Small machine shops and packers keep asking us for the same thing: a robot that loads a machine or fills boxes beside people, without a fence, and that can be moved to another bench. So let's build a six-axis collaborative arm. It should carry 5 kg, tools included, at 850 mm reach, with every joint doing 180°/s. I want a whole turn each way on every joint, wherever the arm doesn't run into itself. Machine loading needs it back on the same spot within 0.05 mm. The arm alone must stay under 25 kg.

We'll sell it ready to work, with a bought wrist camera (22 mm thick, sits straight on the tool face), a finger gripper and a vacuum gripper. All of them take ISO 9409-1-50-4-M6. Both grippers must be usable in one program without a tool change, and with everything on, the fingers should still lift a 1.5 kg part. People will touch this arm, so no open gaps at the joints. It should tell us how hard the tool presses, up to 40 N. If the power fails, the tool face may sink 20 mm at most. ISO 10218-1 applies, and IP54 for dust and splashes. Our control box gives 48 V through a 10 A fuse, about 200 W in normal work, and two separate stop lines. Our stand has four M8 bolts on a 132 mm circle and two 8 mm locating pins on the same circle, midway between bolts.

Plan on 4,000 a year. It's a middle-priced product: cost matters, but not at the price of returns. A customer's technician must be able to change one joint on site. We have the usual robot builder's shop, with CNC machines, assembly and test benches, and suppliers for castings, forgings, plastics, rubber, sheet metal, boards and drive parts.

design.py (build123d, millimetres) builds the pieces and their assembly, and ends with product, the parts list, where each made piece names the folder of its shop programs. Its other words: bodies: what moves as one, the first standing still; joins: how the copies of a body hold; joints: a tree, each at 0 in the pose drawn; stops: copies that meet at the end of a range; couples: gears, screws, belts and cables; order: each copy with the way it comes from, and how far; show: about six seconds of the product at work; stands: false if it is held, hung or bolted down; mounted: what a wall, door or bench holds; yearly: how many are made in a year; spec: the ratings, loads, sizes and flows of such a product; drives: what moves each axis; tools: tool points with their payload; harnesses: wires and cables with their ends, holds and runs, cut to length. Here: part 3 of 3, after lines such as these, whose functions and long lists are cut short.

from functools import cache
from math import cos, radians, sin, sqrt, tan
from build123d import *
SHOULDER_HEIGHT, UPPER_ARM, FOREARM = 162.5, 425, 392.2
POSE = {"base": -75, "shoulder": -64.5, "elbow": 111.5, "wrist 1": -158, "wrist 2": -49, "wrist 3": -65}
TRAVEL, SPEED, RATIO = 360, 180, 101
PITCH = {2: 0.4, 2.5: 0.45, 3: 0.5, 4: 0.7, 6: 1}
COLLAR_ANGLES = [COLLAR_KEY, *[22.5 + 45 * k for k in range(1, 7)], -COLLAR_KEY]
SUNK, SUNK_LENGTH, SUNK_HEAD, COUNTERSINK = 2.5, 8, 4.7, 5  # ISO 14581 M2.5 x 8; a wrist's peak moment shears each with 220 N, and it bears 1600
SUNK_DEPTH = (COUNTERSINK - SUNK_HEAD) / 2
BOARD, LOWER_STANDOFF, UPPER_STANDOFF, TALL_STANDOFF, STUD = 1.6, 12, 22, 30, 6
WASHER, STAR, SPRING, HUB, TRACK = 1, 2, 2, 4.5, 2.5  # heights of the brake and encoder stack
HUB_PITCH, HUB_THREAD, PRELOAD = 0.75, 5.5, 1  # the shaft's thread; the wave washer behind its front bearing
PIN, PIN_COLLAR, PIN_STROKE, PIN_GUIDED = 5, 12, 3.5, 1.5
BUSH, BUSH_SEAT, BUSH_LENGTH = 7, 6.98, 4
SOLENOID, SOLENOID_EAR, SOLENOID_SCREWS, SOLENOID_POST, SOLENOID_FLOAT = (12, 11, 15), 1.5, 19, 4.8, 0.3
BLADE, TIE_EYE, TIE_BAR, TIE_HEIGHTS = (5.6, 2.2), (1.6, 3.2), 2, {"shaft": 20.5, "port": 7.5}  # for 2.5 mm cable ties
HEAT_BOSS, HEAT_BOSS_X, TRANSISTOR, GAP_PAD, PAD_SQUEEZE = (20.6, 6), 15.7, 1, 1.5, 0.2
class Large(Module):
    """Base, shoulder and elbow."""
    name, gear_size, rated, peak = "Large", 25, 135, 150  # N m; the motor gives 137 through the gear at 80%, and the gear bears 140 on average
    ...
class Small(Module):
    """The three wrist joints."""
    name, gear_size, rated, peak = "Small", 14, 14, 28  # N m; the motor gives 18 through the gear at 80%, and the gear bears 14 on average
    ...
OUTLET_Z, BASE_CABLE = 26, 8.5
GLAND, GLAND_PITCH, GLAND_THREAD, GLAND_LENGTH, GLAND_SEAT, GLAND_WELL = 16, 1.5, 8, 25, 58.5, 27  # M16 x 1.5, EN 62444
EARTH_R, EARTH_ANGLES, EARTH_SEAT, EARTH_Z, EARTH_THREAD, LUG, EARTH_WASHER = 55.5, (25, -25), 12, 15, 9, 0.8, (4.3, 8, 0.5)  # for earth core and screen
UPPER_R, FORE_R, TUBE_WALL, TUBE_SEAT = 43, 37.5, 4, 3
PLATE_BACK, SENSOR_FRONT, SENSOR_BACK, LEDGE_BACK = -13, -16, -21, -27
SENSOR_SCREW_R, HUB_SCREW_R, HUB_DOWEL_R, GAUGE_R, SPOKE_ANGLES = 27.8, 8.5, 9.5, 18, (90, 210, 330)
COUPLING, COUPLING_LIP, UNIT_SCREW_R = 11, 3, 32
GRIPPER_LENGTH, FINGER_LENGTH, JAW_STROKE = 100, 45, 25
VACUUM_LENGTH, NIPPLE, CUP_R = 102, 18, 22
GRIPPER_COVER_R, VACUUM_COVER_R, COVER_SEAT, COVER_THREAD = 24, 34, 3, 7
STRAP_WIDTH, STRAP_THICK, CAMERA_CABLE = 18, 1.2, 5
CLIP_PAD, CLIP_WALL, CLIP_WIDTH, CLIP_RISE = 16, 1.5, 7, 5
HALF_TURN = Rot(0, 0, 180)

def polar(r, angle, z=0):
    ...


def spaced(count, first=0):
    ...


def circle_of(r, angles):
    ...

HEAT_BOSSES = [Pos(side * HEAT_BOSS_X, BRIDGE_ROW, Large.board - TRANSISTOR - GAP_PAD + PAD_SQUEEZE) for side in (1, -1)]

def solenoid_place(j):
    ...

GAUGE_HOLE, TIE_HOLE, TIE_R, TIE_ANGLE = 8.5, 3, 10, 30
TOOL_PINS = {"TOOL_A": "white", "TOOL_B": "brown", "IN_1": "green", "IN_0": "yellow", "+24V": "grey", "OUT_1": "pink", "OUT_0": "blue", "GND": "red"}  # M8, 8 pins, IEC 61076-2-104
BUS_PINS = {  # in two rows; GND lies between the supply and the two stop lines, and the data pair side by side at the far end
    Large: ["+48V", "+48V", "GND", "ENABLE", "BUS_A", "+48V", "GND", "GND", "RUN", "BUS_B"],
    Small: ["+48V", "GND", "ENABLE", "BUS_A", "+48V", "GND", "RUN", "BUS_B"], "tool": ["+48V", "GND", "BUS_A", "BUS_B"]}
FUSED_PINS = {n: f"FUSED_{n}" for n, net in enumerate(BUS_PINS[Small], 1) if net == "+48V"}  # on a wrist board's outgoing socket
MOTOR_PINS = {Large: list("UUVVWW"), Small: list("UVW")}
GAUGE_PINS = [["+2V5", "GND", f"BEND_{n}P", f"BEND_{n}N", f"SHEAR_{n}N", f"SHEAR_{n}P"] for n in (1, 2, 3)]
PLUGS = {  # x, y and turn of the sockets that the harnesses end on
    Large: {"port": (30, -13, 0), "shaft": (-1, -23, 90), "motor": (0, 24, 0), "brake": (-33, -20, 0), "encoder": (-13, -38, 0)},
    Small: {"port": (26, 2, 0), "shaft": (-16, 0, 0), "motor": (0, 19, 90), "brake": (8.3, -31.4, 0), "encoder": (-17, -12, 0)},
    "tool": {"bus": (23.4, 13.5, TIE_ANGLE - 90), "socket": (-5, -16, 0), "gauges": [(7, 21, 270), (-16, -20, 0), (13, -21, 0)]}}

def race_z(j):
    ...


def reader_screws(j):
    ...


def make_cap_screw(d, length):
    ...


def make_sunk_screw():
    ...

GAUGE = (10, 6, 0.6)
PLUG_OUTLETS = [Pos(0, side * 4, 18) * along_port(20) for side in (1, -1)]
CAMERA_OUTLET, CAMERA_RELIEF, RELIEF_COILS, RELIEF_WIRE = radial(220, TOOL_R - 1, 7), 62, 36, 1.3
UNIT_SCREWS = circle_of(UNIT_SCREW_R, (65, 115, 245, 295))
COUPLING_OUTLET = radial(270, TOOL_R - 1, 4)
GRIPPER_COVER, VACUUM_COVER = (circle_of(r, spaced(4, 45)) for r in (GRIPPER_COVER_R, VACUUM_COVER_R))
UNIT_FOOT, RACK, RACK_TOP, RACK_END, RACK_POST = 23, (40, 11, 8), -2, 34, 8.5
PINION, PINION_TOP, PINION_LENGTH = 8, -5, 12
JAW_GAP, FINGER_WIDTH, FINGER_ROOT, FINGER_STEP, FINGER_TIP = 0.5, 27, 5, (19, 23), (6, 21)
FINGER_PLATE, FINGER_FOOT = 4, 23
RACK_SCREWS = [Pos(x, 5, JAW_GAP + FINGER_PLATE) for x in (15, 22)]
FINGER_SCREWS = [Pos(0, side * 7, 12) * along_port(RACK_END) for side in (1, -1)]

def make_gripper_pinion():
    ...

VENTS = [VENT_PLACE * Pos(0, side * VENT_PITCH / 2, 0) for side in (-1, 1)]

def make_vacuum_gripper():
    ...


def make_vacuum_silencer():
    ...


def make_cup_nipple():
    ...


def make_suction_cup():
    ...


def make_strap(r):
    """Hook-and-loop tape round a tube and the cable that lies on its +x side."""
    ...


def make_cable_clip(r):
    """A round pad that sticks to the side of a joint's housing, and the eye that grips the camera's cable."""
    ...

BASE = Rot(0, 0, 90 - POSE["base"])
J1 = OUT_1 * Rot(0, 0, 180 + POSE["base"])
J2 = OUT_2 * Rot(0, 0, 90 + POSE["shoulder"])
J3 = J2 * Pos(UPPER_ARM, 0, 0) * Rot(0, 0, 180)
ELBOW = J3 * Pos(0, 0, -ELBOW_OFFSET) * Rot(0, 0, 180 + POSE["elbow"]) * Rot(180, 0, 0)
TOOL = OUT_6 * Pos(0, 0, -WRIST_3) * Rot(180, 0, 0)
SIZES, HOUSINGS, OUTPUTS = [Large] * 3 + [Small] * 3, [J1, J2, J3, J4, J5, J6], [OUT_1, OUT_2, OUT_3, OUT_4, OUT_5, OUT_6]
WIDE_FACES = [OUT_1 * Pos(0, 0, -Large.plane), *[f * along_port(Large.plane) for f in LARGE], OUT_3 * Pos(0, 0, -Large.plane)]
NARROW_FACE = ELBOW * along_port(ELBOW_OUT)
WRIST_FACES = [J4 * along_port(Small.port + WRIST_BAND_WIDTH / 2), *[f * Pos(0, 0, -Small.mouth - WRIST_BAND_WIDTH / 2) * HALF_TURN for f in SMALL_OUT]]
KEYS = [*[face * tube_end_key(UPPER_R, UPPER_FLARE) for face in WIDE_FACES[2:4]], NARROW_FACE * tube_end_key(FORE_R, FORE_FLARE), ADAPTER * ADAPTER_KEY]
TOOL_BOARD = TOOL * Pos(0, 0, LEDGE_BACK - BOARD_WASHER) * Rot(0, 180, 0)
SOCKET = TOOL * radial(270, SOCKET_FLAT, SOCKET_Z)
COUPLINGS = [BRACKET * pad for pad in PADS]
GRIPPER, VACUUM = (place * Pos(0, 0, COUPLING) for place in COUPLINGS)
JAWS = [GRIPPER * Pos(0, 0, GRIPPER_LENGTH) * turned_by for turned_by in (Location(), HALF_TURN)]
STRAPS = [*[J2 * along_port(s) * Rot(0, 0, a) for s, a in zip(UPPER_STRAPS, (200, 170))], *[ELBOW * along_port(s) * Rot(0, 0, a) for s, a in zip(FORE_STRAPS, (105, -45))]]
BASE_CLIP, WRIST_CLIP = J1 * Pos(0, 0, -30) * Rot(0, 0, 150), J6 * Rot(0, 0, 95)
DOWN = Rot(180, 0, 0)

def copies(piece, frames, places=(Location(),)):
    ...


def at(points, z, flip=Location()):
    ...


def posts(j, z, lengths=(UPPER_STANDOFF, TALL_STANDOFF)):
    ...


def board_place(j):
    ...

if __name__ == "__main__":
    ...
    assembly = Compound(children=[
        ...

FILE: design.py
        *copies(make_sunk_screw(), JAWS, [place * Pos(0, 0, -SUNK_DEPTH) for place in FINGER_SCREWS]),  # Finger screw
        GRIPPER * Pos(0, 0, GRIPPER_LENGTH) * make_gripper_pinion(),  # Gripper pinion-1
        VACUUM * make_vacuum_gripper(),  # Vacuum gripper-1
        *copies(make_vacuum_silencer(), [VACUUM], VENTS),  # Vacuum silencer
        VACUUM * Pos(0, 0, VACUUM_LENGTH + 3) * make_cup_nipple(),  # Cup nipple-1
        VACUUM * Pos(0, 0, VACUUM_LENGTH + NIPPLE - 3) * make_suction_cup(),  # Suction cup-1
        *copies(make_cap_screw(4, 30), [GRIPPER, VACUUM], at(UNIT_SCREWS, UNIT_FOOT)),  # Gripper screw
        *copies(make_cap_screw(3, 6), [GRIPPER], at(GRIPPER_COVER, GRIPPER_LENGTH - COVER_SEAT)),  # Cover screw
        *copies(make_cap_screw(3, 6), [VACUUM], at(VACUUM_COVER, VACUUM_LENGTH - COVER_SEAT)),  # Cover screw
        *copies(make_strap(UPPER_R), STRAPS[:2]),  # Upper arm strap
        *copies(make_strap(FORE_R), STRAPS[2:]),  # Forearm strap
        BASE_CLIP * make_cable_clip(Large.r),  # Base cable clip-1
        WRIST_CLIP * make_cable_clip(Small.r),  # Wrist cable clip-1
    ])


# ================================================================ the product
def spot(frame, *point):
    return [round(v, 3) for v in (frame * Pos(*point)).position]


def way(frame, *direction):
    return [round(v, 6) for v in (frame * Pos(*direction)).position - frame.position]


def numbered(piece, count, first=1):
    return [f"{piece}-{first + n}" for n in range(count)]


PER_MODULE = {"gear screw": lambda j: len(j.gear_screws), "flange screw": lambda j: j.flange_screws, "friction washer": lambda j: 2, "Reader screw": lambda j: 2,
              "Solenoid screw": lambda j: 2, "Gap pad": lambda j: len(HEAT_BOSSES) if j is Large else 0, **dict.fromkeys(("Lower standoff", "Cap screw"), lambda j: len(j.post_angles)),
              "Upper standoff": lambda j: len(posts(j, 0, [UPPER_STANDOFF])), "Tall standoff": lambda j: len(posts(j, 0, [TALL_STANDOFF]))}
HOUSING_COPIES = [*numbered("Large housing", 3), "Small housing-1", "Long housing-1", "Small housing-2"]


def of(k, *pieces):
    """The copies in module k. Small letters name a piece that comes in two sizes, a capital one that all modules share."""
    names = []
    for piece in pieces:
        count, j = PER_MODULE.get(piece, lambda j: 1), SIZES[k]
        if piece == "housing":
            names.append(HOUSING_COPIES[k])
        elif piece[0].isupper():
            names += numbered(piece, count(j), 1 + sum(map(count, SIZES[:k])))
        else:
            names += numbered(f"{j.name} {piece}", count(j), 1 + k % 3 * count(j))
    return names


def clamp_set(n):
    """Tapped half, plain half, two screws, slide ring and band of clamped face n, counted from the base."""
    size, copy = ("Wide", n + 1) if n < len(WIDE_FACES) else ("Narrow", 1)
    return [f"{size} tapped clamp half-{copy}", f"{size} clamp half-{copy}", *numbered("Clamp screw", 2, 2 * n + 1), f"{size} slide ring-{copy}", f"{size} band-{copy}"]


def collar_set(n):
    return [*numbered("Collar screw", len(COLLAR_ANGLES), len(COLLAR_ANGLES) * n + 1), f"Wrist slide ring-{n + 1}", f"Wrist band-{n + 1}"]


def made(name, material, finish, **more):
    return {name: {"folder": name.lower().replace(" ", "_"), "material": material, "finish": finish, **more}}


def unit(name, grams, finish="steel", material="steel", **more):
    return {"bought": name, "grams": grams, "finish": finish, "material": material, **more}


def thread(d, places, start, end, male=False, pitch=None):
    return [{"male": male, "d": d, "pitch": pitch or PITCH[d], "from": [p.X, p.Y, start], "to": [p.X, p.Y, end]} for p in places]


def cover_threads(places, face):
    return thread(3, places, face - COVER_SEAT, face - COVER_SEAT - COVER_THREAD)


def threads_under(screws):
    return [{"male": False, "d": SUNK, "pitch": PITCH[SUNK], "from": spot(place, 0, 0, -FINGER_PLATE), "to": spot(place, 0, 0, -FINGER_PLATE - FINGER_ROOT)} for place in screws]


GREY, BLUE, BRIGHT, BLACK = "#a3a09a paint", "#b4d6de plastic", "aluminium", "black plastic"
WROUGHT, CENTRE = "aluminium 6061-T6", [Vector()]


def module_pieces(j):
    n, grams = j.name, lambda large, small: large if j is Large else small
    gear = f"strain wave reducer size {j.gear_size}, {RATIO}:1, hat type with crossed roller bearing"
    motor = f"frameless servo motor {2 * j.stator_r:g} x {j.stack[1] - j.stack[0]:g}, 48 V, {j.motor_rated} N m at {j.amps} A, {j.motor_peak} peak"
    encoder = f"absolute magnetic ring encoder, bore {2 * j.output_r}, SSI, 3.3 V"
    front, rear = grams(("ball bearing 6808-2RS C3 40x52x7", "ball bearing 6807-2RS C3 35x47x7"), ("ball bearing 6804-2RS C3 20x32x7", "ball bearing 6803-2RS C3 17x26x5"))
    preload = grams("4 waves of 0.7 strip, free height 2.4, 140 N", "3 waves of 0.5 strip, free height 2, 60 N")  # more than the gear's thrust at peak torque, 120 and 40 N
    squeeze = grams("3 turns of 0.5 strip, 4 waves, free height 3.1, 420 N", "4 turns of 0.3 strip, 3 waves, free height 2.6, 170 N")  # the brakes slip at 200 and 40 N m
    magnet = grams("bonded NdFeB of 0.68 T", "sintered NdFeB N35SH")  # the board's angle sensor wants 40 to 100 mT
    return {
        **made(f"{n} housing", "aluminium A380", GREY), **made(f"{n} cap", "PC-ABS", BLUE), **made(f"{n} cap gasket", "foam", "black rubber"),
        **made(f"{n} shaft", "alloy steel 42CrMo4", "steel", threads=thread(j.brake_bore, CENTRE, j.hub + HUB, j.hub + HUB - HUB_THREAD, True, HUB_PITCH)),
        **made(f"{n} encoder hub", WROUGHT, BRIGHT, threads=thread(j.brake_bore, CENTRE, 0, HUB, pitch=HUB_PITCH)),
        **made(f"{n} output flange", "alloy steel 42CrMo4", "steel"), **made(f"{n} end plate", WROUGHT, BRIGHT),
        **made(f"{n} cable guide", "PA6", "white plastic"), **made(f"{n} cable holder", "acetal (POM)", BLACK),
        **made(f"{n} brake star", "steel C45", "steel"), **made(f"{n} drive board", "FR4", "green"),
        f"{n} stator": unit(motor, grams(690, 155), "copper"), f"{n} rotor": unit(motor, grams(240, 60)),
        f"{n} gear outer ring": unit(gear, grams(430, 145), threads=thread(2, reader_screws(j), j.outer_face, j.outer_face + 4)),
        f"{n} gear output ring": unit(gear, grams(338, 131), threads=thread(j.screw, circle_of(j.flange_screw_r, spaced(j.flange_screws)), j.face, j.face + 8)),
        f"{n} crossed rollers": unit(gear, grams(27, 8)), f"{n} flexspline": unit(gear, grams(113, 48)), f"{n} wave generator": unit(gear, grams(91, 21)),
        f"{n} gear seal": unit(gear, grams(8, 3), "black rubber", "rubber NBR"), f"{n} gear O-ring": unit(gear, 0.3, "black rubber", "rubber NBR"),
        f"{n} front bearing inner": unit(front, grams(12, 6)), f"{n} front bearing outer": unit(front, grams(21, 12)),
        f"{n} rear bearing inner": unit(rear, grams(10, 3)), f"{n} rear bearing outer": unit(rear, grams(19, 5)),
        f"{n} gear screw": {"bought": f"ISO4762 M{j.screw}x{j.gear_screw_length}"}, f"{n} flange screw": {"bought": f"ISO4762 M{j.screw}x{j.flange_screw_length}"},
        f"{n} output encoder ring": unit(f"magnetic encoder ring {2 * j.output_r} x {2 * j.output_r + 5}", grams(9, 6), "blackened steel"),
        f"{n} output encoder reader": unit("read head for an " + encoder, 1, "green plastic", "FR4"),
        f"{n} motor encoder ring": unit(f"magnetic encoder ring {2 * j.track_r - 6} x {2 * j.track_r}, {magnet}, 16 poles, magnetised axially", grams(6, 3.7), "blackened steel"),
        f"{n} friction washer": unit(f"bronze thrust washer {j.brake_bore} x {j.brake_bore + 6} x {WASHER}", grams(2.6, 1.4), "bronze", "phosphor bronze"),
        f"{n} shaft snap ring": unit(f"snap ring SW {j.rear[0]} for shafts", grams(2.9, 0.9), material="spring steel", flexible=True),
        f"{n} bore snap ring": unit(f"snap ring SB {j.rear[1]} for bores", grams(3.6, 1.2), material="spring steel", flexible=True),
        f"{n} preload washer": unit(f"wave spring washer for bore {j.front[1]}, {preload} at {PRELOAD}", grams(2, 0.9), material="spring steel"),
        f"{n} wave spring": unit(f"nested wave spring for shaft {j.brake_bore}, {squeeze} at {SPRING}", grams(3.1, 1.3), material="spring steel")}


SOLENOID_NAME = f"pull solenoid 48 V 2 W with sprung, hardened {PIN} mm catch pin, {PIN_STROKE} mm stroke"

GRIPPER_NAME = "parallel gripper with servo motor, rack and pinion, 50 mm stroke, 130 N, 24 V"
VACUUM_NAME, CAMERA_NAME, CUP_NAME = "electric vacuum gripper with pump, 24 V", "wrist camera 5 MP with lamps, tool plate and cable, 24 V", "bellows suction cup 44 with G1/4 nipple"
PIECES = {
    **made("Base", "aluminium A356", "#bdbab3 paint"), **made("Elbow", "aluminium A356", GREY), **made("Long housing", "aluminium A380", GREY),
    **module_pieces(Large), **module_pieces(Small),
    **{k: v for name in ("Upper tube", "Upper tube end", "Forearm tube", "Forearm tube end", "Wrist adapter", "Tool body", "Tool flange", "Wide clamp half", "Wide tapped clamp half",
                         "Narrow clamp half", "Narrow tapped clamp half") for k, v in made(name, WROUGHT, BRIGHT).items()},
    **{k: v for size in ("Wide", "Narrow", "Wrist")
       for k, v in {**made(f"{size} slide ring", "acetal (POM)", "white plastic", flexible=True), **made(f"{size} band", "rubber NBR", "#55524c rubber" if size == "Wrist" else "black rubber")}.items()},
    **made("Force sensor", "aluminium 7075-T6", BRIGHT), **made("Tool board", "FR4", "green"), **made("Twin bracket", "aluminium A356", "black paint"),
    **{name: {"bought": size} for name, size in {
        "Flange dowel": "ISO2338 3x8", "Reader screw": "ISO4762 M2x5", "Solenoid screw": "ISO4762 M2x8", "Sensor dowel": "ISO2338 3x8", "Clamp screw": "ISO4762 M4x16",
        "Key pin": "ISO2338 3x6", "Bracket dowel": "ISO2338 6x10", "Holder screw": "TAPPING 2.2x6.5", "Cover screw": "ISO4762 M3x6", "Earth screw": "ISO4762 M4x8",
        "Tool flange seal": "ORING 60x2", "Sensor hub screw": "ISO4762 M3x10", "Sensor rim screw": "ISO4762 M3x8", "Tool board washer": "NYLON M2.5",
        "Tool board screw": "ISO4762 M2.5x6", "Bracket screw": "ISO4762 M6x35", "Coupling screw": "ISO4762 M6x10", "Gripper screw": "ISO4762 M4x30"}.items()},
    **{name: unit(f"hexagon standoff M3 x {length}, male-female", 0.17 * length, threads=thread(3, CENTRE, 0, -STUD, True) + thread(3, CENTRE, length, length - STUD - 1))
       for name, length in (("Lower standoff", LOWER_STANDOFF), ("Upper standoff", UPPER_STANDOFF), ("Tall standoff", TALL_STANDOFF))},
    "Cap screw": unit("button head sealing screw M3 x 8, O-ring under the head", 0.5, threads=thread(3, CENTRE, 0, -8, True)),
    **{name: unit(f"countersunk Torx screw ISO 14581 M{SUNK} x {SUNK_LENGTH}", 0.35, threads=thread(SUNK, CENTRE, (SUNK - SUNK_HEAD) / 2, -SUNK_LENGTH, True))
       for name in ("Collar screw", "Rack screw", "Finger screw")},
    "Brake solenoid": unit(SOLENOID_NAME, 15), "Brake pin": unit(SOLENOID_NAME, 6), "Brake bush": unit(f"hardened steel bush {PIN} x {BUSH} x {BUSH_LENGTH}", 0.6),
    "Gap pad": unit(f"thermal gap pad {HEAT_BOSS[0]} x {HEAT_BOSS[1]} x {GAP_PAD}, 5 W/mK, insulating, adhesive on one side", 0.5, "grey rubber", "silicone"),
    "Cable gland": unit("cable gland M16 x 1.5 for 5 to 10 mm, IP68", 7, BLACK, "PA6", threads=thread(GLAND, CENTRE, 0, -GLAND_THREAD, True, GLAND_PITCH)),
    "Bracket washer": unit("serrated lock washer DIN 6798 A6.4", 0.4, material="spring steel"), "Earth washer": unit("serrated lock washer DIN 6798 A4.3", 0.15, material="spring steel"),
    "Strain gauge": unit("foil strain gauge, two full bridges of 1 kohm matched to aluminium, with leads", 0.1, "#c8872a plastic", "polyimide"),
    "Tool socket": unit("M8 panel connector, 8 pins, with leads", 5, "nickel", "brass", threads=thread(8, CENTRE, 0, -6, True, 0.5) + thread(8, CENTRE, 2, 9, True, 1)),
    "Tool plug": unit("moulded M8 angled Y splitter plug, 8 pins, for two leads", 8, BLACK, "TPU", threads=thread(8, CENTRE, 3, 9, pitch=1)),
    "Wrist camera": unit(CAMERA_NAME, 220, "black paint", "aluminium"), "Camera cable guard": unit(CAMERA_NAME, 10),
    "Gripper coupling": unit("gripper coupling ISO 9409-1-50-4-M6 with lead", 120, "black paint", "aluminium", threads=thread(4, UNIT_SCREWS, COUPLING, 2)),
    "Gripper body": unit(GRIPPER_NAME, 800, "black paint", "aluminium", threads=cover_threads(GRIPPER_COVER, GRIPPER_LENGTH)),
    "Gripper jaw": unit(GRIPPER_NAME, 25, threads=threads_under(RACK_SCREWS)), "Gripper pinion": unit(GRIPPER_NAME, 5),
    "Finger holder": unit(GRIPPER_NAME, 7, BRIGHT, "aluminium"), "Gripper finger": unit(GRIPPER_NAME, 15, "black paint", "aluminium", threads=threads_under(FINGER_SCREWS)),
    "Vacuum gripper": unit(VACUUM_NAME, 570, "#2b2b2e paint", "aluminium",
                           threads=thread(13.2, CENTRE, VACUUM_LENGTH + 3, VACUUM_LENGTH - 7, pitch=1.337) + cover_threads(VACUUM_COVER, VACUUM_LENGTH)),
    "Vacuum silencer": unit(VACUUM_NAME, 5, "nickel", "brass"),
    "Cup nipple": unit(CUP_NAME, 35, "brass", "brass", threads=thread(13.2, CENTRE, 0, -8, True, 1.337)), "Suction cup": unit(CUP_NAME, 13, "#1e9fe0 plastic", "silicone"),
    "Upper arm strap": unit("hook-and-loop strap 18 x 330", 4, "black fabric", "fabric"), "Forearm strap": unit("hook-and-loop strap 18 x 300", 4, "black fabric", "fabric"),
    **{name: unit("self-adhesive locking cable clip for 5 mm cable, foam pad 16", 1, BLACK, "nylon") for name in ("Base cable clip", "Wrist cable clip")}}


def housing_side(k):
    return of(k, "housing", "cap", "cap gasket", "stator", "gear outer ring", "crossed rollers", "flexspline", "gear seal", "gear O-ring", "end plate", "rear bearing outer", "gear screw",
              "bore snap ring", "output encoder reader", "drive board", "Reader screw", "Lower standoff", "Upper standoff", "Tall standoff", "Brake solenoid", "Solenoid screw", "Cap screw",
              "Brake bush", "Gap pad", "cable holder", "Holder screw")


def output_side(k):
    return of(k, "gear output ring", "output flange", "flange screw", "front bearing outer", "preload washer", "output encoder ring", "cable guide", "Flange dowel")


def rotor_side(k):
    return of(k, "shaft", "rotor", "wave generator", "front bearing inner", "rear bearing inner", "shaft snap ring", "friction washer", "wave spring", "encoder hub", "motor encoder ring")


def jaw_set(n):
    return [*[f"{piece}-{n + 1}" for piece in ("Gripper jaw", "Finger holder", "Gripper finger")], *numbered("Rack screw", 2, 2 * n + 1), *numbered("Finger screw", 2, 2 * n + 1)]


AXES = list(POSE)
LINKS = ["foot", "shoulder link", "upper arm", "forearm", "wrist 1 link", "wrist 2 link", "hand"]
BODIES = dict(zip(LINKS, [
    ["Base-1", "Cable gland-1", *numbered("Earth washer", 2), *numbered("Earth screw", 2), *output_side(0), *clamp_set(0)],
    [*housing_side(0), *output_side(1), *clamp_set(1), "Base cable clip-1"],
    [*housing_side(1), *housing_side(2), *clamp_set(2), *clamp_set(3), "Upper tube-1", *numbered("Upper tube end", 2), *numbered("Key pin", 2), *numbered("Upper arm strap", 2)],
    ["Elbow-1", *output_side(2), *clamp_set(4), *clamp_set(5), "Forearm tube end-1", "Forearm tube-1", "Wrist adapter-1", *numbered("Key pin", 2, 3), *collar_set(0), *housing_side(3),
     *numbered("Forearm strap", 2)],
    [*housing_side(4), *output_side(3), *collar_set(1)],
    [*housing_side(5), *output_side(4), *collar_set(2), "Wrist cable clip-1"],
    ["Tool body-1", *output_side(5), *collar_set(3), "Force sensor-1", "Tool flange-1", "Tool flange seal-1", *numbered("Strain gauge", 3), *numbered("Sensor hub screw", 6),
     *numbered("Sensor dowel", 3), *numbered("Sensor rim screw", 6), *numbered("Tool board washer", 3), "Tool board-1", *numbered("Tool board screw", 3), "Tool socket-1", "Tool plug-1", "Wrist camera-1",
     "Camera cable guard-1", "Twin bracket-1", *numbered("Bracket washer", 4), *numbered("Bracket screw", 4), *numbered("Gripper coupling", 2), *numbered("Coupling screw", 8), "Gripper body-1", "Vacuum gripper-1",
     *numbered("Vacuum silencer", 2), "Cup nipple-1", "Suction cup-1", *numbered("Gripper screw", 8), *numbered("Cover screw", 8), *numbered("Bracket dowel", 3)]]))
BODIES.update({"left jaw": jaw_set(0), "right jaw": jaw_set(1), "pinion": ["Gripper pinion-1"]})
JOINTS, COUPLES, DRIVES, JOINS, STOPS = [], [], [], [], []
# Each range is the module's own. The controller keeps the links apart, which leaves the elbow about 160 degrees each way
for k, (axis, j, frame) in enumerate(zip(AXES, SIZES, HOUSINGS)):
    line = {"at": spot(frame, 0, 0, race_z(j)), "axis": way(frame, 0, 0, 1 if j is Large else -1)}
    JOINTS.append({"name": axis, "type": "hinge", "on": LINKS[k], "moves": LINKS[k + 1], **line, "range": [-TRAVEL - POSE[axis], TRAVEL - POSE[axis]]})
for k, (axis, j, frame) in enumerate(zip(AXES, SIZES, HOUSINGS)):
    rides = k < 2  # base and shoulder stand on their outputs, so their housings move
    home, rotor, star, brake = LINKS[k + rides], f"{axis} rotor", f"{axis} brake star", f"{axis} brake"
    BODIES.update({rotor: rotor_side(k), star: of(k, "brake star"), brake: of(k, "Brake pin")})
    JOINTS += [{"name": rotor, "type": "hinge", "on": home, "moves": rotor, "at": JOINTS[k]["at"], "axis": JOINTS[k]["axis"]},
               {"name": star, "type": "hinge", "on": rotor, "moves": star, "at": spot(frame, 0, 0, j.star + STAR / 2), "axis": JOINTS[k]["axis"],
                "holds_by": of(k, "friction washer", "brake star")[1:]},  # slips against the wave spring when the pin catches it
               {"name": brake, "type": "slide", "on": home, "moves": brake, "at": spot(frame * solenoid_place(j), 0, 0, 0), "axis": way(frame, 0, 0, -1), "range": [0, PIN_STROKE],
                "holds_by": of(k, "Brake solenoid", "Brake pin")}]
    STOPS += [{"joint": brake, "at": 0, "between": of(k, "Brake pin", "Brake solenoid")}, {"joint": brake, "at": PIN_STROKE, "between": of(k, "Brake pin", "Brake bush")}]
    COUPLES.append({"follows": rotor, "drive": axis, "ratio": -RATIO if rides else RATIO, "between": of(k, "wave generator", "gear output ring"), "unit": True})
    DRIVES.append({"joint": axis, "by": of(k, "stator", "rotor"), "rated": j.rated, "peak": j.peak, "speed": SPEED, "brake": True})
    JOINS += [[*of(k, a, b), how] for a, b, how in (
        ("stator", "housing", "glue"), ("rotor", "shaft", "glue"), ("wave generator", "shaft", "press"), ("front bearing inner", "shaft", "press"), ("rear bearing inner", "shaft", "press"),
        ("Brake bush", "housing", "press"), ("motor encoder ring", "encoder hub", "glue"),
        ("output encoder ring", "gear output ring", "glue"), ("cable guide", "output flange", "glue"), ("Flange dowel", "output flange", "press"))]
    JOINS += [[pad, *of(k, "housing"), "glue"] for pad in of(k, "Gap pad")]
JOINTS += [{"name": name, "type": "slide", "on": "hand", "moves": body, "at": spot(GRIPPER, 0, 0, GRIPPER_LENGTH - 6), "axis": way(GRIPPER, side, 0, 0), "range": [0, JAW_STROKE]}
           for name, body, side in (("grip", "left jaw", -1), ("second jaw", "right jaw", 1))]
JOINTS.append({"name": "pinion", "type": "hinge", "on": "hand", "moves": "pinion", "at": spot(GRIPPER, 0, 0, GRIPPER_LENGTH - PINION_LENGTH), "axis": way(GRIPPER, 0, 0, 1)})
COUPLES += [{"follows": "pinion", "drive": "grip", "ratio": 1 / radians(PINION / 2), "between": ["Gripper pinion-1", "Gripper jaw-1"], "unit": True},
            {"follows": "second jaw", "drive": "pinion", "ratio": radians(PINION / 2), "between": ["Gripper jaw-2", "Gripper pinion-1"], "unit": True}]
DRIVES.append({"joint": "grip", "by": ["Gripper body-1", "Gripper jaw-1"], "rated": 130, "peak": 130, "speed": 75, "brake": True})  # its gearing locks itself
CLAMPED = [("Base-1", "Large output flange-1"), ("Large housing-1", "Large output flange-2"), ("Large housing-2", "Upper tube end-1"), ("Large housing-3", "Upper tube end-2"),
           ("Elbow-1", "Large output flange-3"), ("Elbow-1", "Forearm tube end-1")]
STRAP_COPIES = [*numbered("Upper arm strap", 2), *numbered("Forearm strap", 2)]
JOINS += [[half, flange, "clamp"] for n, pair in enumerate(CLAMPED) for half in clamp_set(n)[:2] for flange in pair]
TUBE_ENDS = [("Upper tube end-1", "Upper tube-1"), ("Upper tube end-2", "Upper tube-1"), ("Forearm tube end-1", "Forearm tube-1"), ("Wrist adapter-1", "Forearm tube-1")]
JOINS += [*[[*pair, "glue"] for pair in TUBE_ENDS], *[[pin, end, "press"] for pin, (end, _) in zip(numbered("Key pin", 4), TUBE_ENDS)],
          *[[dowel, "Twin bracket-1", "press"] for dowel in numbered("Bracket dowel", 3)], *[[dowel, "Tool flange-1", "press"] for dowel in numbered("Sensor dowel", 3)],
          *[[gauge, "Force sensor-1", "glue"] for gauge in numbered("Strain gauge", 3)],
          ["Base cable clip-1", "Large housing-1", "glue"], ["Wrist cable clip-1", "Small housing-2", "glue"],
          *[[strap, "Upper tube-1" if "Upper" in strap else "Forearm tube-1", "tie"] for strap in STRAP_COPIES]]  # hook-and-loop tape, drawn tight


def put(names, frame, direction, travel):
    return {"put": names, "from": way(frame, *direction), "travel": travel}


CAP_SIDE, OUTPUT_SIDE = (0, 0, 1), (0, 0, -1)


def build_module(k):
    """A joint module, built and run in on the bench. Its screws get thread locker; the end plate and the hole for the encoder's lead get liquid gasket."""
    frame, name = HOUSINGS[k], AXES[k]
    step = lambda side, travel, *pieces: put(of(k, *pieces), frame, side, travel)
    return {"group": f"{name} module", "steps": [
        {"put": of(k, "housing")}, step(CAP_SIDE, 55, "Brake bush"), step(OUTPUT_SIDE, 90, "stator"),
        {"group": f"{name} gear", "steps": [
            {"put": of(k, "gear outer ring", "crossed rollers", "gear output ring", "gear seal", "gear O-ring", "flexspline", "wave generator")}, step(OUTPUT_SIDE, 100, "shaft"),
            {"group": f"{name} plate", "steps": [{"put": of(k, "end plate")}, step(OUTPUT_SIDE, 20, "rear bearing inner", "rear bearing outer"), step(OUTPUT_SIDE, 20, "bore snap ring")]},
            put([f"@{name} plate"], frame, CAP_SIDE, 75), step(CAP_SIDE, 75, "shaft snap ring"), step(CAP_SIDE, 60, "rotor")]},  # the plate is pressed on by its bearing's inner ring
        put([f"@{name} gear"], frame, OUTPUT_SIDE, 105), step(OUTPUT_SIDE, 60, "gear screw"), step(OUTPUT_SIDE, 25, "output encoder ring"), step(OUTPUT_SIDE, 25, "output encoder reader"),
        step(OUTPUT_SIDE, 25, "Reader screw"), step(OUTPUT_SIDE, 20, "front bearing inner", "front bearing outer"),
        {"group": f"{name} flange", "steps": [{"put": of(k, "output flange")}, step(CAP_SIDE, 20, "Flange dowel"), step(CAP_SIDE, 25, "preload washer")]},
        put([f"@{name} flange"], frame, OUTPUT_SIDE, 30), step(OUTPUT_SIDE, 30, "flange screw"),
        put(of(k, "friction washer")[:1], frame, CAP_SIDE, 50), step(CAP_SIDE, 50, "brake star"), put(of(k, "friction washer")[1:], frame, CAP_SIDE, 50), step(CAP_SIDE, 50, "wave spring"),
        step(CAP_SIDE, 50, "encoder hub"), step(CAP_SIDE, 50, "motor encoder ring"), step(CAP_SIDE, 55, "Lower standoff"), *[put([pad], frame, CAP_SIDE, 45) for pad in of(k, "Gap pad")],
        {"group": f"{name} board", "steps": [{"put": of(k, "drive board")}, step(CAP_SIDE, 25, "cable holder"), step(OUTPUT_SIDE, 25, "Holder screw")]},
        put([f"@{name} board"], frame, CAP_SIDE, 55), step(CAP_SIDE, 45, "Upper standoff", "Tall standoff"), step(CAP_SIDE, 50, "Brake solenoid", "Brake pin"), step(CAP_SIDE, 45, "Solenoid screw"),
        step(OUTPUT_SIDE, 115, "cable guide")]}


def bond_end(n, frame, side):
    """A tube end gets its key pin, and is glued into its tube with the pin in the keyway."""
    name = f"keyed end {n + 1}"
    return [{"group": name, "steps": [{"put": [TUBE_ENDS[n][0]]}, put([f"Key pin-{n + 1}"], KEYS[n], (0, 0, 1), 30)]}, put([f"@{name}"], frame, (side, 0, 0), 35)]


def close_clamp(n):
    frame, (tapped, plain, *screws, ring, cover) = [*WIDE_FACES, NARROW_FACE][n], clamp_set(n)
    return [put([tapped], frame, (0, -1, 0), 85), put([plain], frame, (0, 1, 0), 85), put(screws, frame, (0, 1, 0), 80), put([ring], frame, (1, 0, 0), 140),
            {"put": [cover], "in_place": "opened"}]  # a closed band that waits on the link and is stretched over the ring


def close_collar(n):
    frame, (*screws, ring, cover) = WRIST_FACES[n], collar_set(n)
    return [*[put([screw], frame, polar(1, a), 20) for screw, a in zip(screws, COLLAR_ANGLES)], put([ring], frame, (1, 0, 0), 100),
            {"put": [cover], "in_place": "opened"}]  # a closed band that waits on the link and is stretched over the ring


ORDER = [
    {"put": ["Base-1"]}, put(["Cable gland-1"], BASE, (1, 0, 0), 35), put(numbered("Earth washer", 2), BASE, (0, 0, -1), 25), put(numbered("Earth screw", 2), BASE, (0, 0, -1), 30),
    build_module(0), put(["@base module"], J1, CAP_SIDE, 30), *close_clamp(0),
    build_module(1), put(["@shoulder module"], J2, CAP_SIDE, 30), *close_clamp(1),
    {"group": "upper link", "steps": [{"put": ["Upper tube-1"]}, *bond_end(0, J2, -1), *bond_end(1, J2, 1)]},
    put(["@upper link"], J2, (1, 0, 0), 30), *close_clamp(2),
    build_module(2), put(["@elbow module"], J2, (1, 0, 0), 30), *close_clamp(3),
    put(["Elbow-1"], J3, OUTPUT_SIDE, 30), *close_clamp(4),
    {"group": "forearm link", "steps": [{"put": ["Forearm tube-1"]}, *bond_end(2, ELBOW, -1), *bond_end(3, ELBOW, 1)]},
    put(["@forearm link"], ELBOW, (1, 0, 0), 30), *close_clamp(5),
    *[step for k in (3, 4, 5) for step in (build_module(k), put([f"@{AXES[k]} module"], HOUSINGS[k], (-1, 0, 0), 25), *close_collar(k - 3))],
    {"group": "tool end", "steps": [
        {"put": ["Tool body-1"]},
        {"group": "sensor", "steps": [{"put": ["Tool flange-1"]}, put(["Tool flange seal-1"], TOOL, (0, 0, -1), 15), put(numbered("Sensor dowel", 3), TOOL, (0, 0, -1), 15),
                                      put(["Force sensor-1"], TOOL, (0, 0, -1), 15), put(numbered("Strain gauge", 3), TOOL, (0, 0, -1), 10), put(numbered("Sensor hub screw", 6), TOOL, (0, 0, -1), 20)]},
        put(["@sensor"], TOOL, (0, 0, 1), 30), put(numbered("Sensor rim screw", 6), TOOL, (0, 0, -1), 45), put(numbered("Tool board washer", 3), TOOL, (0, 0, -1), 35),
        put(["Tool board-1"], TOOL, (0, 0, -1), 35), put(numbered("Tool board screw", 3), TOOL, (0, 0, -1), 40), put(["Tool socket-1"], SOCKET, (0, 0, 1), 15)]},
    put(["@tool end"], TOOL, (0, 0, 1), 25), *close_collar(3),
    *[put(of(k, piece), HOUSINGS[k], CAP_SIDE, 55) for k in range(6) for piece in ("cap gasket", "cap", "Cap screw")],
    put(["Wrist camera-1", "Camera cable guard-1"], TOOL, (0, 0, 1), 20),
    {"group": "bracket", "steps": [{"put": ["Twin bracket-1"]}, put(["Bracket dowel-1"], TOOL, (0, 0, -1), 15), *[put([f"Bracket dowel-{n + 2}"], place, (0, 0, 1), 15) for n, place in enumerate(COUPLINGS)]]},
    put(["@bracket"], TOOL, (0, 0, 1), 20),
    put(numbered("Bracket washer", 4), TOOL, (0, 0, 1), 55), put(numbered("Bracket screw", 4), TOOL, (0, 0, 1), 90),
    *[step for n, place in enumerate(COUPLINGS) for step in (put([f"Gripper coupling-{n + 1}"], place, (0, 0, 1), 15), put(numbered("Coupling screw", 4, 4 * n + 1), place, (0, 0, 1), 25))],
    put(["Gripper body-1", "Gripper pinion-1", *jaw_set(0)[:3], *jaw_set(1)[:3]], GRIPPER, (0, 0, 1), 15), put(numbered("Gripper screw", 4), GRIPPER, (0, 0, 1), 160),
    put(["Vacuum gripper-1", *numbered("Vacuum silencer", 2)], VACUUM, (0, 0, 1), 15), put(numbered("Gripper screw", 4, 5), VACUUM, (0, 0, 1), 120),
    put(numbered("Rack screw", 4), GRIPPER, (0, 0, 1), 60), *[put(numbered("Finger screw", 2, 2 * n + 1), jaw, (1, 0, 0), 20) for n, jaw in enumerate(JAWS)],
    put(numbered("Cover screw", 4), GRIPPER, (0, 0, 1), 60), put(numbered("Cover screw", 4, 5), VACUUM, (0, 0, 1), 20),  # they come in the grippers
    put(["Cup nipple-1", "Suction cup-1"], VACUUM, (0, 0, 1), 15), put(["Tool plug-1"], SOCKET, (0, 0, 1), 20),
    put(["Base cable clip-1"], BASE_CLIP, (1, 0, 0), 10), put(["Wrist cable clip-1"], WRIST_CLIP, (1, 0, 0), 10), {"put": STRAP_COPIES, "in_place": "wound"}]

# Supply: the control box, which is left out, gives 48 V behind a slow 10 A fuse (4.2 A usual), two stop lines and the RS-485 joint bus through the base cable.
# Each drive board passes them on, from plug to plug through the hollow shafts. The box's brake resistor stays on the 48 V and takes what the motors give back.
#   ENABLE, 48 V through the box's safety relay and a 1 A fuse: the brake solenoids at J4 (40 mA) and the gate drivers' 12 V, which have no other supply.
#   RUN, 24 V pulsed at 100 Hz by the box's second safety output, 50 mA at most: each board's monitor. A steady level, high or low, is a stop.
#   The stop button has a contact for each. RUN's pulses end at once, and the motors brake the arm to rest; 0.6 s later the relay drops ENABLE and the monitors
#   drop PERMIT, and either takes the gates away and lets the pins fall between standing stars. The pulses end too when the mains fail; the braking motors then hold up
#   the 48 V. Before each start the box tries both lines, and a monitor that still reads ENABLE or its 12 V gives no PERMIT.
#   48 V: three-phase stage to the motor at J3 (14 A large, two contacts to a phase; 2.2 A small). Behind the 10 A fuse lie three AWG22 to a pole (12 A), then from the elbow
#   two AWG20 (10.7 A). Each AWG24 that leaves a wrist board has a 3 A fuse of its own, and the tool board takes its supply through 2 A.
#   3.3 V, made on each board: controller, monitor, motor encoder (on the board) and output encoder at J5 (30 mA).
#   24 V, 1.5 A, switched and fused on the tool board: both grippers, through the M8 socket at J2. Its 2.5 V: the strain gauges at J3 to J5.
#   The camera has a cable of its own for 24 V and USB, held to the outside of the arm by four straps and two clips. Its five loops reach over a whole turn each way
#   of every joint; at the worst they flex as on 20 mm of radius, where 50 is usual, so it is a wearing part.
# The 48 V is a protective extra-low voltage. The base cable's earth core and its screens each end in a lug on bare metal in the base,
# and each drive board leads its housing's static and noise to GND through a standoff.
# Each bus lead is tied beside both its plugs, so that no twist reaches a crimp. It is tied untwisted with its joint at zero, the middle of its travel, and from the tie
# to the guide's mouth it then bears a turn each way: 125 mm of AWG22, 105 mm of AWG24. A module comes off with the lead of its shaft.
# Wires that pass a bore too small for their plug are threaded with their crimps on, and get their housings on the bench.
BUS_COLOURS = {"+48V": "red", "GND": "black", "ENABLE": "yellow", "RUN": "orange", "BUS_A": "white", "BUS_B": "blue"}
SIGNAL_AMPS, ENCODER_NETS = {"ENABLE": 0.3, "RUN": 0.01, "BUS_A": 0.05, "BUS_B": 0.05}, ("+3V3", "GND", "SSI_CLOCK", "SSI_DATA")
FINE_WIRES = [f"AWG32 {colour} PTFE" for colour in ("red", "black", "white", "green", "yellow", "blue")]
SOCKETS = {"port": "J1", "shaft": "J2", "motor": "J3", "brake": "J4", "encoder": "J5"}
ARCH, SHAFT_ARCH = {Large: 25, Small: 23}, 28.5  # height of the wires' bows above the board
LEAD_LENGTHS = {Large: {"port": 38, "shaft": 35, "motor": 75, "brake": 36, "encoder": 116}, Small: {"port": 32, "shaft": 30, "motor": 65, "brake": 32, "encoder": 96}}
GAUGE_LENGTH = 30


def board_end(k, plug, **more):
    return {"board": of(k, "drive board")[0], "ref": SOCKETS[plug], **more}


def lead_end(copy, place, pitch=None, by="lead"):
    """Leads that leave a unit along the z of a place, in a row along its y."""
    return {"on": copy, "by": by, "at": spot(place, 0, 0, 0), "out": way(place, 0, 0, 1), **({"row": way(place, 0, 1, 0), "pitch": pitch} if pitch else {})}


def lead_ring(copy, place, r, count):
    return {**lead_end(copy, place), "pins": {str(n): spot(place, *point) for n, point in enumerate(circle_of(r, spaced(count)), 1)}}


def wires(nets, start, end, kinds, amps):
    return [[net, f"{start}.{pin}", f"{end}.{pin}", kind, current] for pin, (net, kind, current) in enumerate(zip(nets, kinds, amps), 1)]


def bus_pins(start, end):
    """Net, pin and pin of each wire between two kinds of bus socket. A net is doubled where both have two pins for it."""
    pins = lambda kind, net: [str(n) for n, name in enumerate(BUS_PINS[kind], 1) if name == net]
    return [(net, *pair) for net in BUS_COLOURS for pair in zip(pins(start, net), pins(end, net))]


def bus_wires(start, end, power, amps, signal="AWG26"):
    """Fine-stranded PTFE wires, which slide on each other as they twist; BUS_A and BUS_B are cut from a twisted pair."""
    leads = []
    for net, a, b in bus_pins(start, end):
        kind = f"{signal if net in SIGNAL_AMPS else power} {BUS_COLOURS[net]} PTFE flex" + " twisted pair" * net.startswith("BUS")
        name = f"{FUSED_PINS[int(a)]}>{'FEED' if end == 'tool' else net}" if start is Small and net == "+48V" else net
        leads.append([name, f"in.{a}", f"out.{b}", kind, SIGNAL_AMPS.get(net, amps)])
    return leads


def bow(k, plug, r, angle, height):
    """The top of the bow from a plug to a place beside the board or in its middle."""
    j = SIZES[k]
    return spot(HOUSINGS[k], *((board_place(j) * Pos(*PLUGS[j][plug][:2], height)).position + polar(r, angle, j.board + height)) / 2)


def wire_gap(j):
    return (j.board_flat + j.shell + 1) / 2


def module_harnesses(k):
    j, frame, name, after = SIZES[k], HOUSINGS[k], AXES[k].capitalize(), of(k, "Solenoid screw")[0]
    lengths, phases, stator = LEAD_LENGTHS[j], MOTOR_PINS[j], of(k, "stator")[0]
    beside = lambda angle, *heights: [spot(frame, *polar(wire_gap(j), angle, z)) for z in heights]
    winding = frame * Rot(0, 0, j.lead_angle) * Pos(j.lead_r, 0, j.stack[1] + j.turns) * HALF_TURN
    kind, leads = ("AWG18 {} PTFE", lead_ring(stator, winding, 1.9, len(phases))) if j is Large else ("AWG22 {} silicone", lead_end(stator, winding, 1.75))
    coil = frame * solenoid_place(j) * Pos(0, 0, SOLENOID[2]) * Rot(0, 0, 90)
    return [
        {"name": f"{name} motor", "after": after, "ends": {"motor": leads, "plug": board_end(k, "motor", fitted_in_place=True)},
         "runs": [["motor", lengths["motor"], spot(frame, *polar(j.lead_r, j.lead_angle, j.deck)), spot(frame, *polar(j.board_flat - 2, j.lead_angle, j.deck + 5.5)),
                   *beside(j.lead_angle, j.board + 4), bow(k, "motor", wire_gap(j), j.lead_angle, ARCH[j]), "plug"]],
         "wires": wires(phases, "motor", "plug", [kind.format({"U": "yellow", "V": "green", "W": "blue"}[phase]) for phase in phases], [j.amps / phases.count("U")] * len(phases))},
        {"name": f"{name} brake", "after": after, "ends": {"coil": lead_end(*of(k, "Brake solenoid"), coil, 1.25), "plug": board_end(k, "brake")},
         "runs": [["coil", lengths["brake"], bow(k, "brake", j.pin_r, j.brake_angle, 23), "plug"]],
         "wires": wires(("ENABLE", "BRAKE"), "coil", "plug", ("AWG28 red silicone", "AWG28 black silicone"), [0.04] * 2)},
        {"name": f"{name} encoder", "after": after,
         "ends": {"head": lead_end(*of(k, "output encoder reader"), frame * Pos(polar(j.gear_screw_r, j.reader_angle, j.outer_face)), 0.7), "plug": board_end(k, "encoder", fitted_in_place=True)},
         "runs": [{"via": ["head", lengths["encoder"], spot(frame, *polar(j.gear_screw_r, j.reader_angle, j.ledge_top)), *beside(j.reader_angle, j.board + 4),
                           bow(k, "encoder", wire_gap(j), j.reader_angle, 15), "plug"], "cover": "sleeve"}],
         "wires": wires(ENCODER_NETS, "head", "plug", FINE_WIRES, (0.03, 0.03, 0.01, 0.01))}]


def bus_end(k, plug, **more):
    """Where a bus lead ends in module k: its plug, the bow from there to its tie, the tie, and the way on through the port or the shaft."""
    j, frame = SIZES[k], HOUSINGS[k]
    x, onward = (0, [(0, 0), (0, j.guide_mouth)]) if plug == "shaft" else (j.notch + j.bundle / 2 + 0.1, [(wire_gap(j) + 1, 12), (j.r + 1, 1)])
    return {"plug": board_end(k, plug, keyed="each tied lead reaches only its own socket", fitted_in_place=plug == "shaft" and (j is Small or k == 0), **more),
            "bow": [LEAD_LENGTHS[j][plug], bow(k, plug, x, 0, SHAFT_ARCH if plug == "shaft" else ARCH[j])], "way": [spot(frame, r, 0, z) for r, z in onward],
            "tie": {"tie": of(k, "cable holder")[0], "at": spot(frame, x, 0, j.board + BOARD + TIE_HEIGHTS[plug]), "along": way(frame, 0, 0, 1), **more}}


def bus_harness(name, after, start, end, length, between, leads, **more):
    return {"name": name, "after": after, "ends": {"in": start["plug"], "out": end["plug"]}, "holds": {"first tie": start["tie"], "second tie": end["tie"]}, "wires": leads,
            "runs": [["in", *start["bow"], "first tie"], ["out", *end["bow"], "second tie"],
                     {"via": ["first tie", length, *start["way"], *between, *end["way"][::-1], "second tie"], **more}]}


def joint_link(k, leave, enter, length, between, size, amps, **more):
    """From module k to the next; each is left or entered by its port or its shaft. The amps are those of one supply wire, with all drives beyond it at their rating, as far as the box's 10 A fuse allows."""
    return bus_harness(f"{AXES[k].capitalize()} to {AXES[k + 1]}", f"@{AXES[k + 1]} module", bus_end(k, leave), bus_end(k + 1, enter), length, between,
                       bus_wires(SIZES[k], SIZES[k + 1], f"AWG{size}", amps), **more)


def base_cable():
    """Its data pair is twisted and has a screen of its own, which joins the outer one in a drain wire."""
    end, amps, earths = bus_end(0, "shaft"), 3.4, {"EARTH": ("green-yellow", "1 mm2"), "SCREEN": ("grey", "0.5 mm2")}
    pins = {net: str(n) for n, net in enumerate(earths, len(BUS_PINS[Large]) + 1)}
    lugs = {net.lower(): {"on": screw, "by": "ring M4", "at": spot(BASE, *polar(EARTH_R, a, EARTH_Z)), "out": way(BASE, *polar(-1, a)), "row": way(BASE, 0, 0, -1)}
            for net, screw, a in zip(earths, numbered("Earth screw", 2), EARTH_ANGLES)}
    return {"name": "Base cable", "after": "@base module",
            "ends": {"box": {"by": "open", "at": spot(BASE, 300, -10, 8), "out": way(BASE, -1, 0, 0.5)},
                     "in": {"by": "strip", "at": spot(BASE, GLAND_SEAT - 2 * GLAND_THREAD, 0, OUTLET_Z), "along": way(BASE, -1, 0, 0)}, "out": end["plug"], **lugs},
            "holds": {"gland": {"by": "Cable gland-1", "at": spot(BASE, GLAND_SEAT + GLAND_THREAD, 0, OUTLET_Z), "along": way(BASE, 1, 0, 0)}, "tie": end["tie"]},
            "runs": [["box", 270, spot(BASE, 215, 0, 66), spot(BASE, 140, 0, 35), "gland", 24.2, "in"],
                     ["in", 268, spot(BASE, -10, 0, 28), spot(BASE, -22, 0, 50), *end["way"][::-1], "tie"], ["out", *end["bow"], "tie"],
                     *[["in", 45, spot(BASE, *polar(28, 0.7 * a, 19)), lug] for lug, a in zip(lugs, EARTH_ANGLES)]],
            "cables": [{"kind": "12x0.34 screened robot cable with screened twisted pair", "d": BASE_CABLE, "from": "box", "to": "in",
                        "cores": [*[[net, a, b, BUS_COLOURS[net], SIGNAL_AMPS.get(net, amps)] for net, a, b in bus_pins(Large, Large)],
                                  *[[net, pins[net], pins[net], f"{colour} {size}", 0] for net, (colour, size) in earths.items()]]}],
            "wires": [*bus_wires(Large, Large, "0.34 mm2", amps, "0.34 mm2"),
                      *[[net, f"in.{pins[net]}", f"{net.lower()}.1", f"{size} {colour} PTFE flex"] for net, (colour, size) in earths.items()]]}


def gauge_harness(n):
    gauge, (x, y, _) = TOOL * Rot(0, 0, SPOKE_ANGLES[-n]) * Pos(GAUGE_R, 0, SENSOR_BACK - GAUGE[2]) * DOWN, PLUGS["tool"]["gauges"][n]
    top = ((gauge * Pos(0, 0, 17.5)).position + (TOOL_BOARD * Pos(x, y, 13)).position) / 2
    return {"name": f"Gauge {n + 1}", "after": "Tool board screw-1",
            "ends": {"gauge": lead_end(f"Strain gauge-{-n % 3 + 1}", gauge, 0.8), "plug": {"board": "Tool board-1", "ref": f"J{n + 3}", "keyed": "each lead reaches only its own socket"}},
            "runs": [["gauge", GAUGE_LENGTH, spot(gauge, 0, 0, 10), spot(Location(), *top), "plug"]], "wires": wires(GAUGE_PINS[n], "gauge", "plug", FINE_WIRES, [0.01] * len(FINE_WIRES))}


def gripper_lead(n, name, side):
    return {"name": f"{name} lead", "after": "Tool plug-1",
            "ends": {"plug": lead_end("Tool plug-1", SOCKET * PLUG_OUTLETS[1 - n], by="mould"), "unit": lead_end(f"Gripper coupling-{n + 1}", COUPLINGS[n] * COUPLING_OUTLET * Pos(0, 0, 9))},
            "runs": [["plug", 140, spot(TOOL, side * 6, -68, 20), spot(TOOL, side * 28, -82, 52), "unit"]],
            "cables": [{"kind": "4x0.14 robot cable", "d": 3.5, "from": "plug", "to": "unit",
                        "cores": [[net, str(pin), str(pin), TOOL_PINS[net], TOOL_AMPS.get(net, 0.05)] for pin, net in enumerate(("+24V", "GND", "TOOL_A", "TOOL_B"), 1)]}]}


def service_coil(start, end, radius, turns, first=0):
    """Where the fitter winds spare cable: round the line from start to end, from so many degrees past the top; left-handed if turns is negative."""
    axis, steps = Vector(end) - Vector(start), 6 * abs(turns)
    frame = Location(Plane(start, x_dir=axis.cross(Axis.Z.direction).cross(axis), z_dir=axis))
    return [spot(frame, *polar(radius, first + 360 * turns * n / steps, axis.length * n / steps)) for n in range(steps + 1)]


TOOL_AMPS = {"+24V": 1.5, "GND": 1.5, "OUT_0": 1, "OUT_1": 1}
TOOL_END = {"plug": {"board": "Tool board-1", "ref": "J1"}, "bow": [5.7], "way": [],
            "tie": {"tie": "Tool board-1", "at": spot(TOOL_BOARD, *polar(TIE_R, TIE_ANGLE, BOARD + 3.4)), "along": way(TOOL_BOARD, *polar(1, TIE_ANGLE))}}
STRAP_HOLDS = {f"strap {n + 1}": {"by": copy, "at": spot(place, r + CAMERA_CABLE / 2 + 0.1, 0, 0), "along": way(place, 0, 0, 1)}
               for n, (copy, place, r) in enumerate(zip(STRAP_COPIES, STRAPS, (UPPER_R, UPPER_R, FORE_R, FORE_R)))}
CLIP_HOLDS = {f"{name.lower()} clip": {"by": f"{name} cable clip-1", "at": spot(place, j.r + CLIP_RISE, 0, 0), "along": way(place, 0, 0, 1)}
              for name, place, j in (("Base", BASE_CLIP, Large), ("Wrist", WRIST_CLIP, Small))}
# Each loop is a free length, enough for a whole turn each way of the joints that it crosses, and the way in which it is wound.
TOOL_LOOP = [470, [-685, -235, 300], [-710, -155, 290], *service_coil((-675, -105, 260), (-615, -90, 230), 25, 1, 0), [-600, -110, 250]]
WRIST_LOOP = [870, [-545, -60, 280], *service_coil((-575, -5, 255), (-565, 50, 290), 30, -3, 180), [-490, 30, 305]]
ELBOW_LOOP = [670, [-225, -40, 455], *service_coil((-260, -90, 435), (-245, -115, 425), 35, -2, 210), [-200, -85, 425], [-165, -60, 425]]  # its second turn lies under the elbow
SHOULDER_LOOP = [730, [-25, -60, 255], *service_coil((-50, -10, 280), (-50, 55, 265), 30, -2, 0), [35, 65, 215]]
BASE_LOOP = [760, [40, 70, 95], *service_coil((-10, 115, 65), (-10, 170, 70), 25, -3, 60)]
HARNESSES = [
    base_cable(),
    joint_link(0, "port", "shaft", 189, [], 22, 3.4),
    joint_link(1, "port", "port", 418, [spot(J2, UPPER_ARM / 2, 0, 0)], 22, 3.4, cover="braid"),
    joint_link(2, "shaft", "port", 575, [spot(ELBOW, 0, 0, -30), spot(ELBOW, 30, 0, 0), spot(ELBOW, FOREARM / 2, 0, 0)], 20, 2.85),  # its AWG20 keeps to the axis for 150 mm
    joint_link(3, "shaft", "port", 194, [], 24, 2.05),
    joint_link(4, "shaft", "port", 150, [], 24, 1.25),
    bus_harness("Wrist 3 to tool", "Tool board screw-1", bus_end(5, "shaft", after="@tool end"), TOOL_END, 121, [], bus_wires(Small, "tool", "AWG24", 0.85)),
    *[harness for k in range(6) for harness in module_harnesses(k)], *map(gauge_harness, range(3)),
    {"name": "Tool socket", "after": "Tool socket-1",
     "ends": {"socket": lead_ring("Tool socket-1", SOCKET * Pos(0, 0, -6) * DOWN, 1.6, len(TOOL_PINS)), "plug": {"board": "Tool board-1", "ref": "J2", "fitted_in_place": True}},
     "runs": [["socket", 22, spot(TOOL_BOARD, -5, -20, 13.5), "plug"]],
     "wires": wires(TOOL_PINS, "socket", "plug", [f"AWG26 {colour} PTFE" for colour in TOOL_PINS.values()], [TOOL_AMPS.get(net, 0.05) for net in TOOL_PINS])},
    gripper_lead(0, "Fingers", 1), gripper_lead(1, "Vacuum", -1),
    {"name": "Camera cable",
     "ends": {"camera": lead_end("Camera cable guard-1", TOOL * CAMERA_OUTLET * Pos(0, 0, CAMERA_RELIEF)), "box": {"by": "open", "at": [-20, 220, 4], "out": [0, -1, 1]}},
     "holds": STRAP_HOLDS | CLIP_HOLDS,
     "runs": [["camera", *TOOL_LOOP, "wrist clip", *WRIST_LOOP, "strap 4", 232, spot(ELBOW, 250, 0, 42), spot(ELBOW, 190, -38, 18), "strap 3"],
              ["strap 3", *ELBOW_LOOP, "strap 2", 202, "strap 1", *SHOULDER_LOOP, "base clip", *BASE_LOOP, "box"]],
     "cables": [{"kind": "black USB robot cable", "d": CAMERA_CABLE, "from": "camera", "to": "box", "amps": 0.5}]}]

product = {
    "name": "Six-axis collaborative robot arm, 5 kg, 850 mm, with twin grippers",
    "yearly": 4000,
    "pieces": PIECES, "bodies": BODIES, "joins": JOINS, "joints": JOINTS, "stops": STOPS, "couples": COUPLES, "drives": DRIVES, "order": ORDER, "harnesses": HARNESSES,
    "tools": [{"on": "Tool flange-1", "at": spot(TOOL, 0, 0, 0), "payload_kg": 5}],  # camera, bracket and grippers count toward the 5 kg; out at the fingers wrist 1 bears a part of 2 kg
    "stands": False, "mounted": ["Base-1"],
    "show": [{"move": {"grip": 14}, "seconds": 0.6},
             {"move": {"shoulder": -22, "elbow": -8, "wrist 1": 30}, "seconds": 1},
             {"move": {"base": 55, "shoulder": -15, "elbow": -20, "wrist 1": 56, "wrist 2": 5, "wrist 3": 149}, "seconds": 1.6},
             {"move": {"base": -25, "shoulder": -22, "elbow": -8, "wrist 1": 51, "wrist 2": -41, "wrist 3": 0}, "seconds": 1.6},
             {"move": {"shoulder": 0, "elbow": 0, "wrist 1": 0, "wrist 2": 0}, "seconds": 1},
             {"move": {"grip": 0}, "seconds": 0.5}],
    "spec": {"grams": 22900,  # the arm's 20.6 kg with its cable, and 2.3 kg of camera, bracket and grippers
             "volts": 48, "watts": 200, "ip": 54, "mates": [["Base-1", "PCD 132"], ["Tool flange-1", "PCD 50"]]},
}
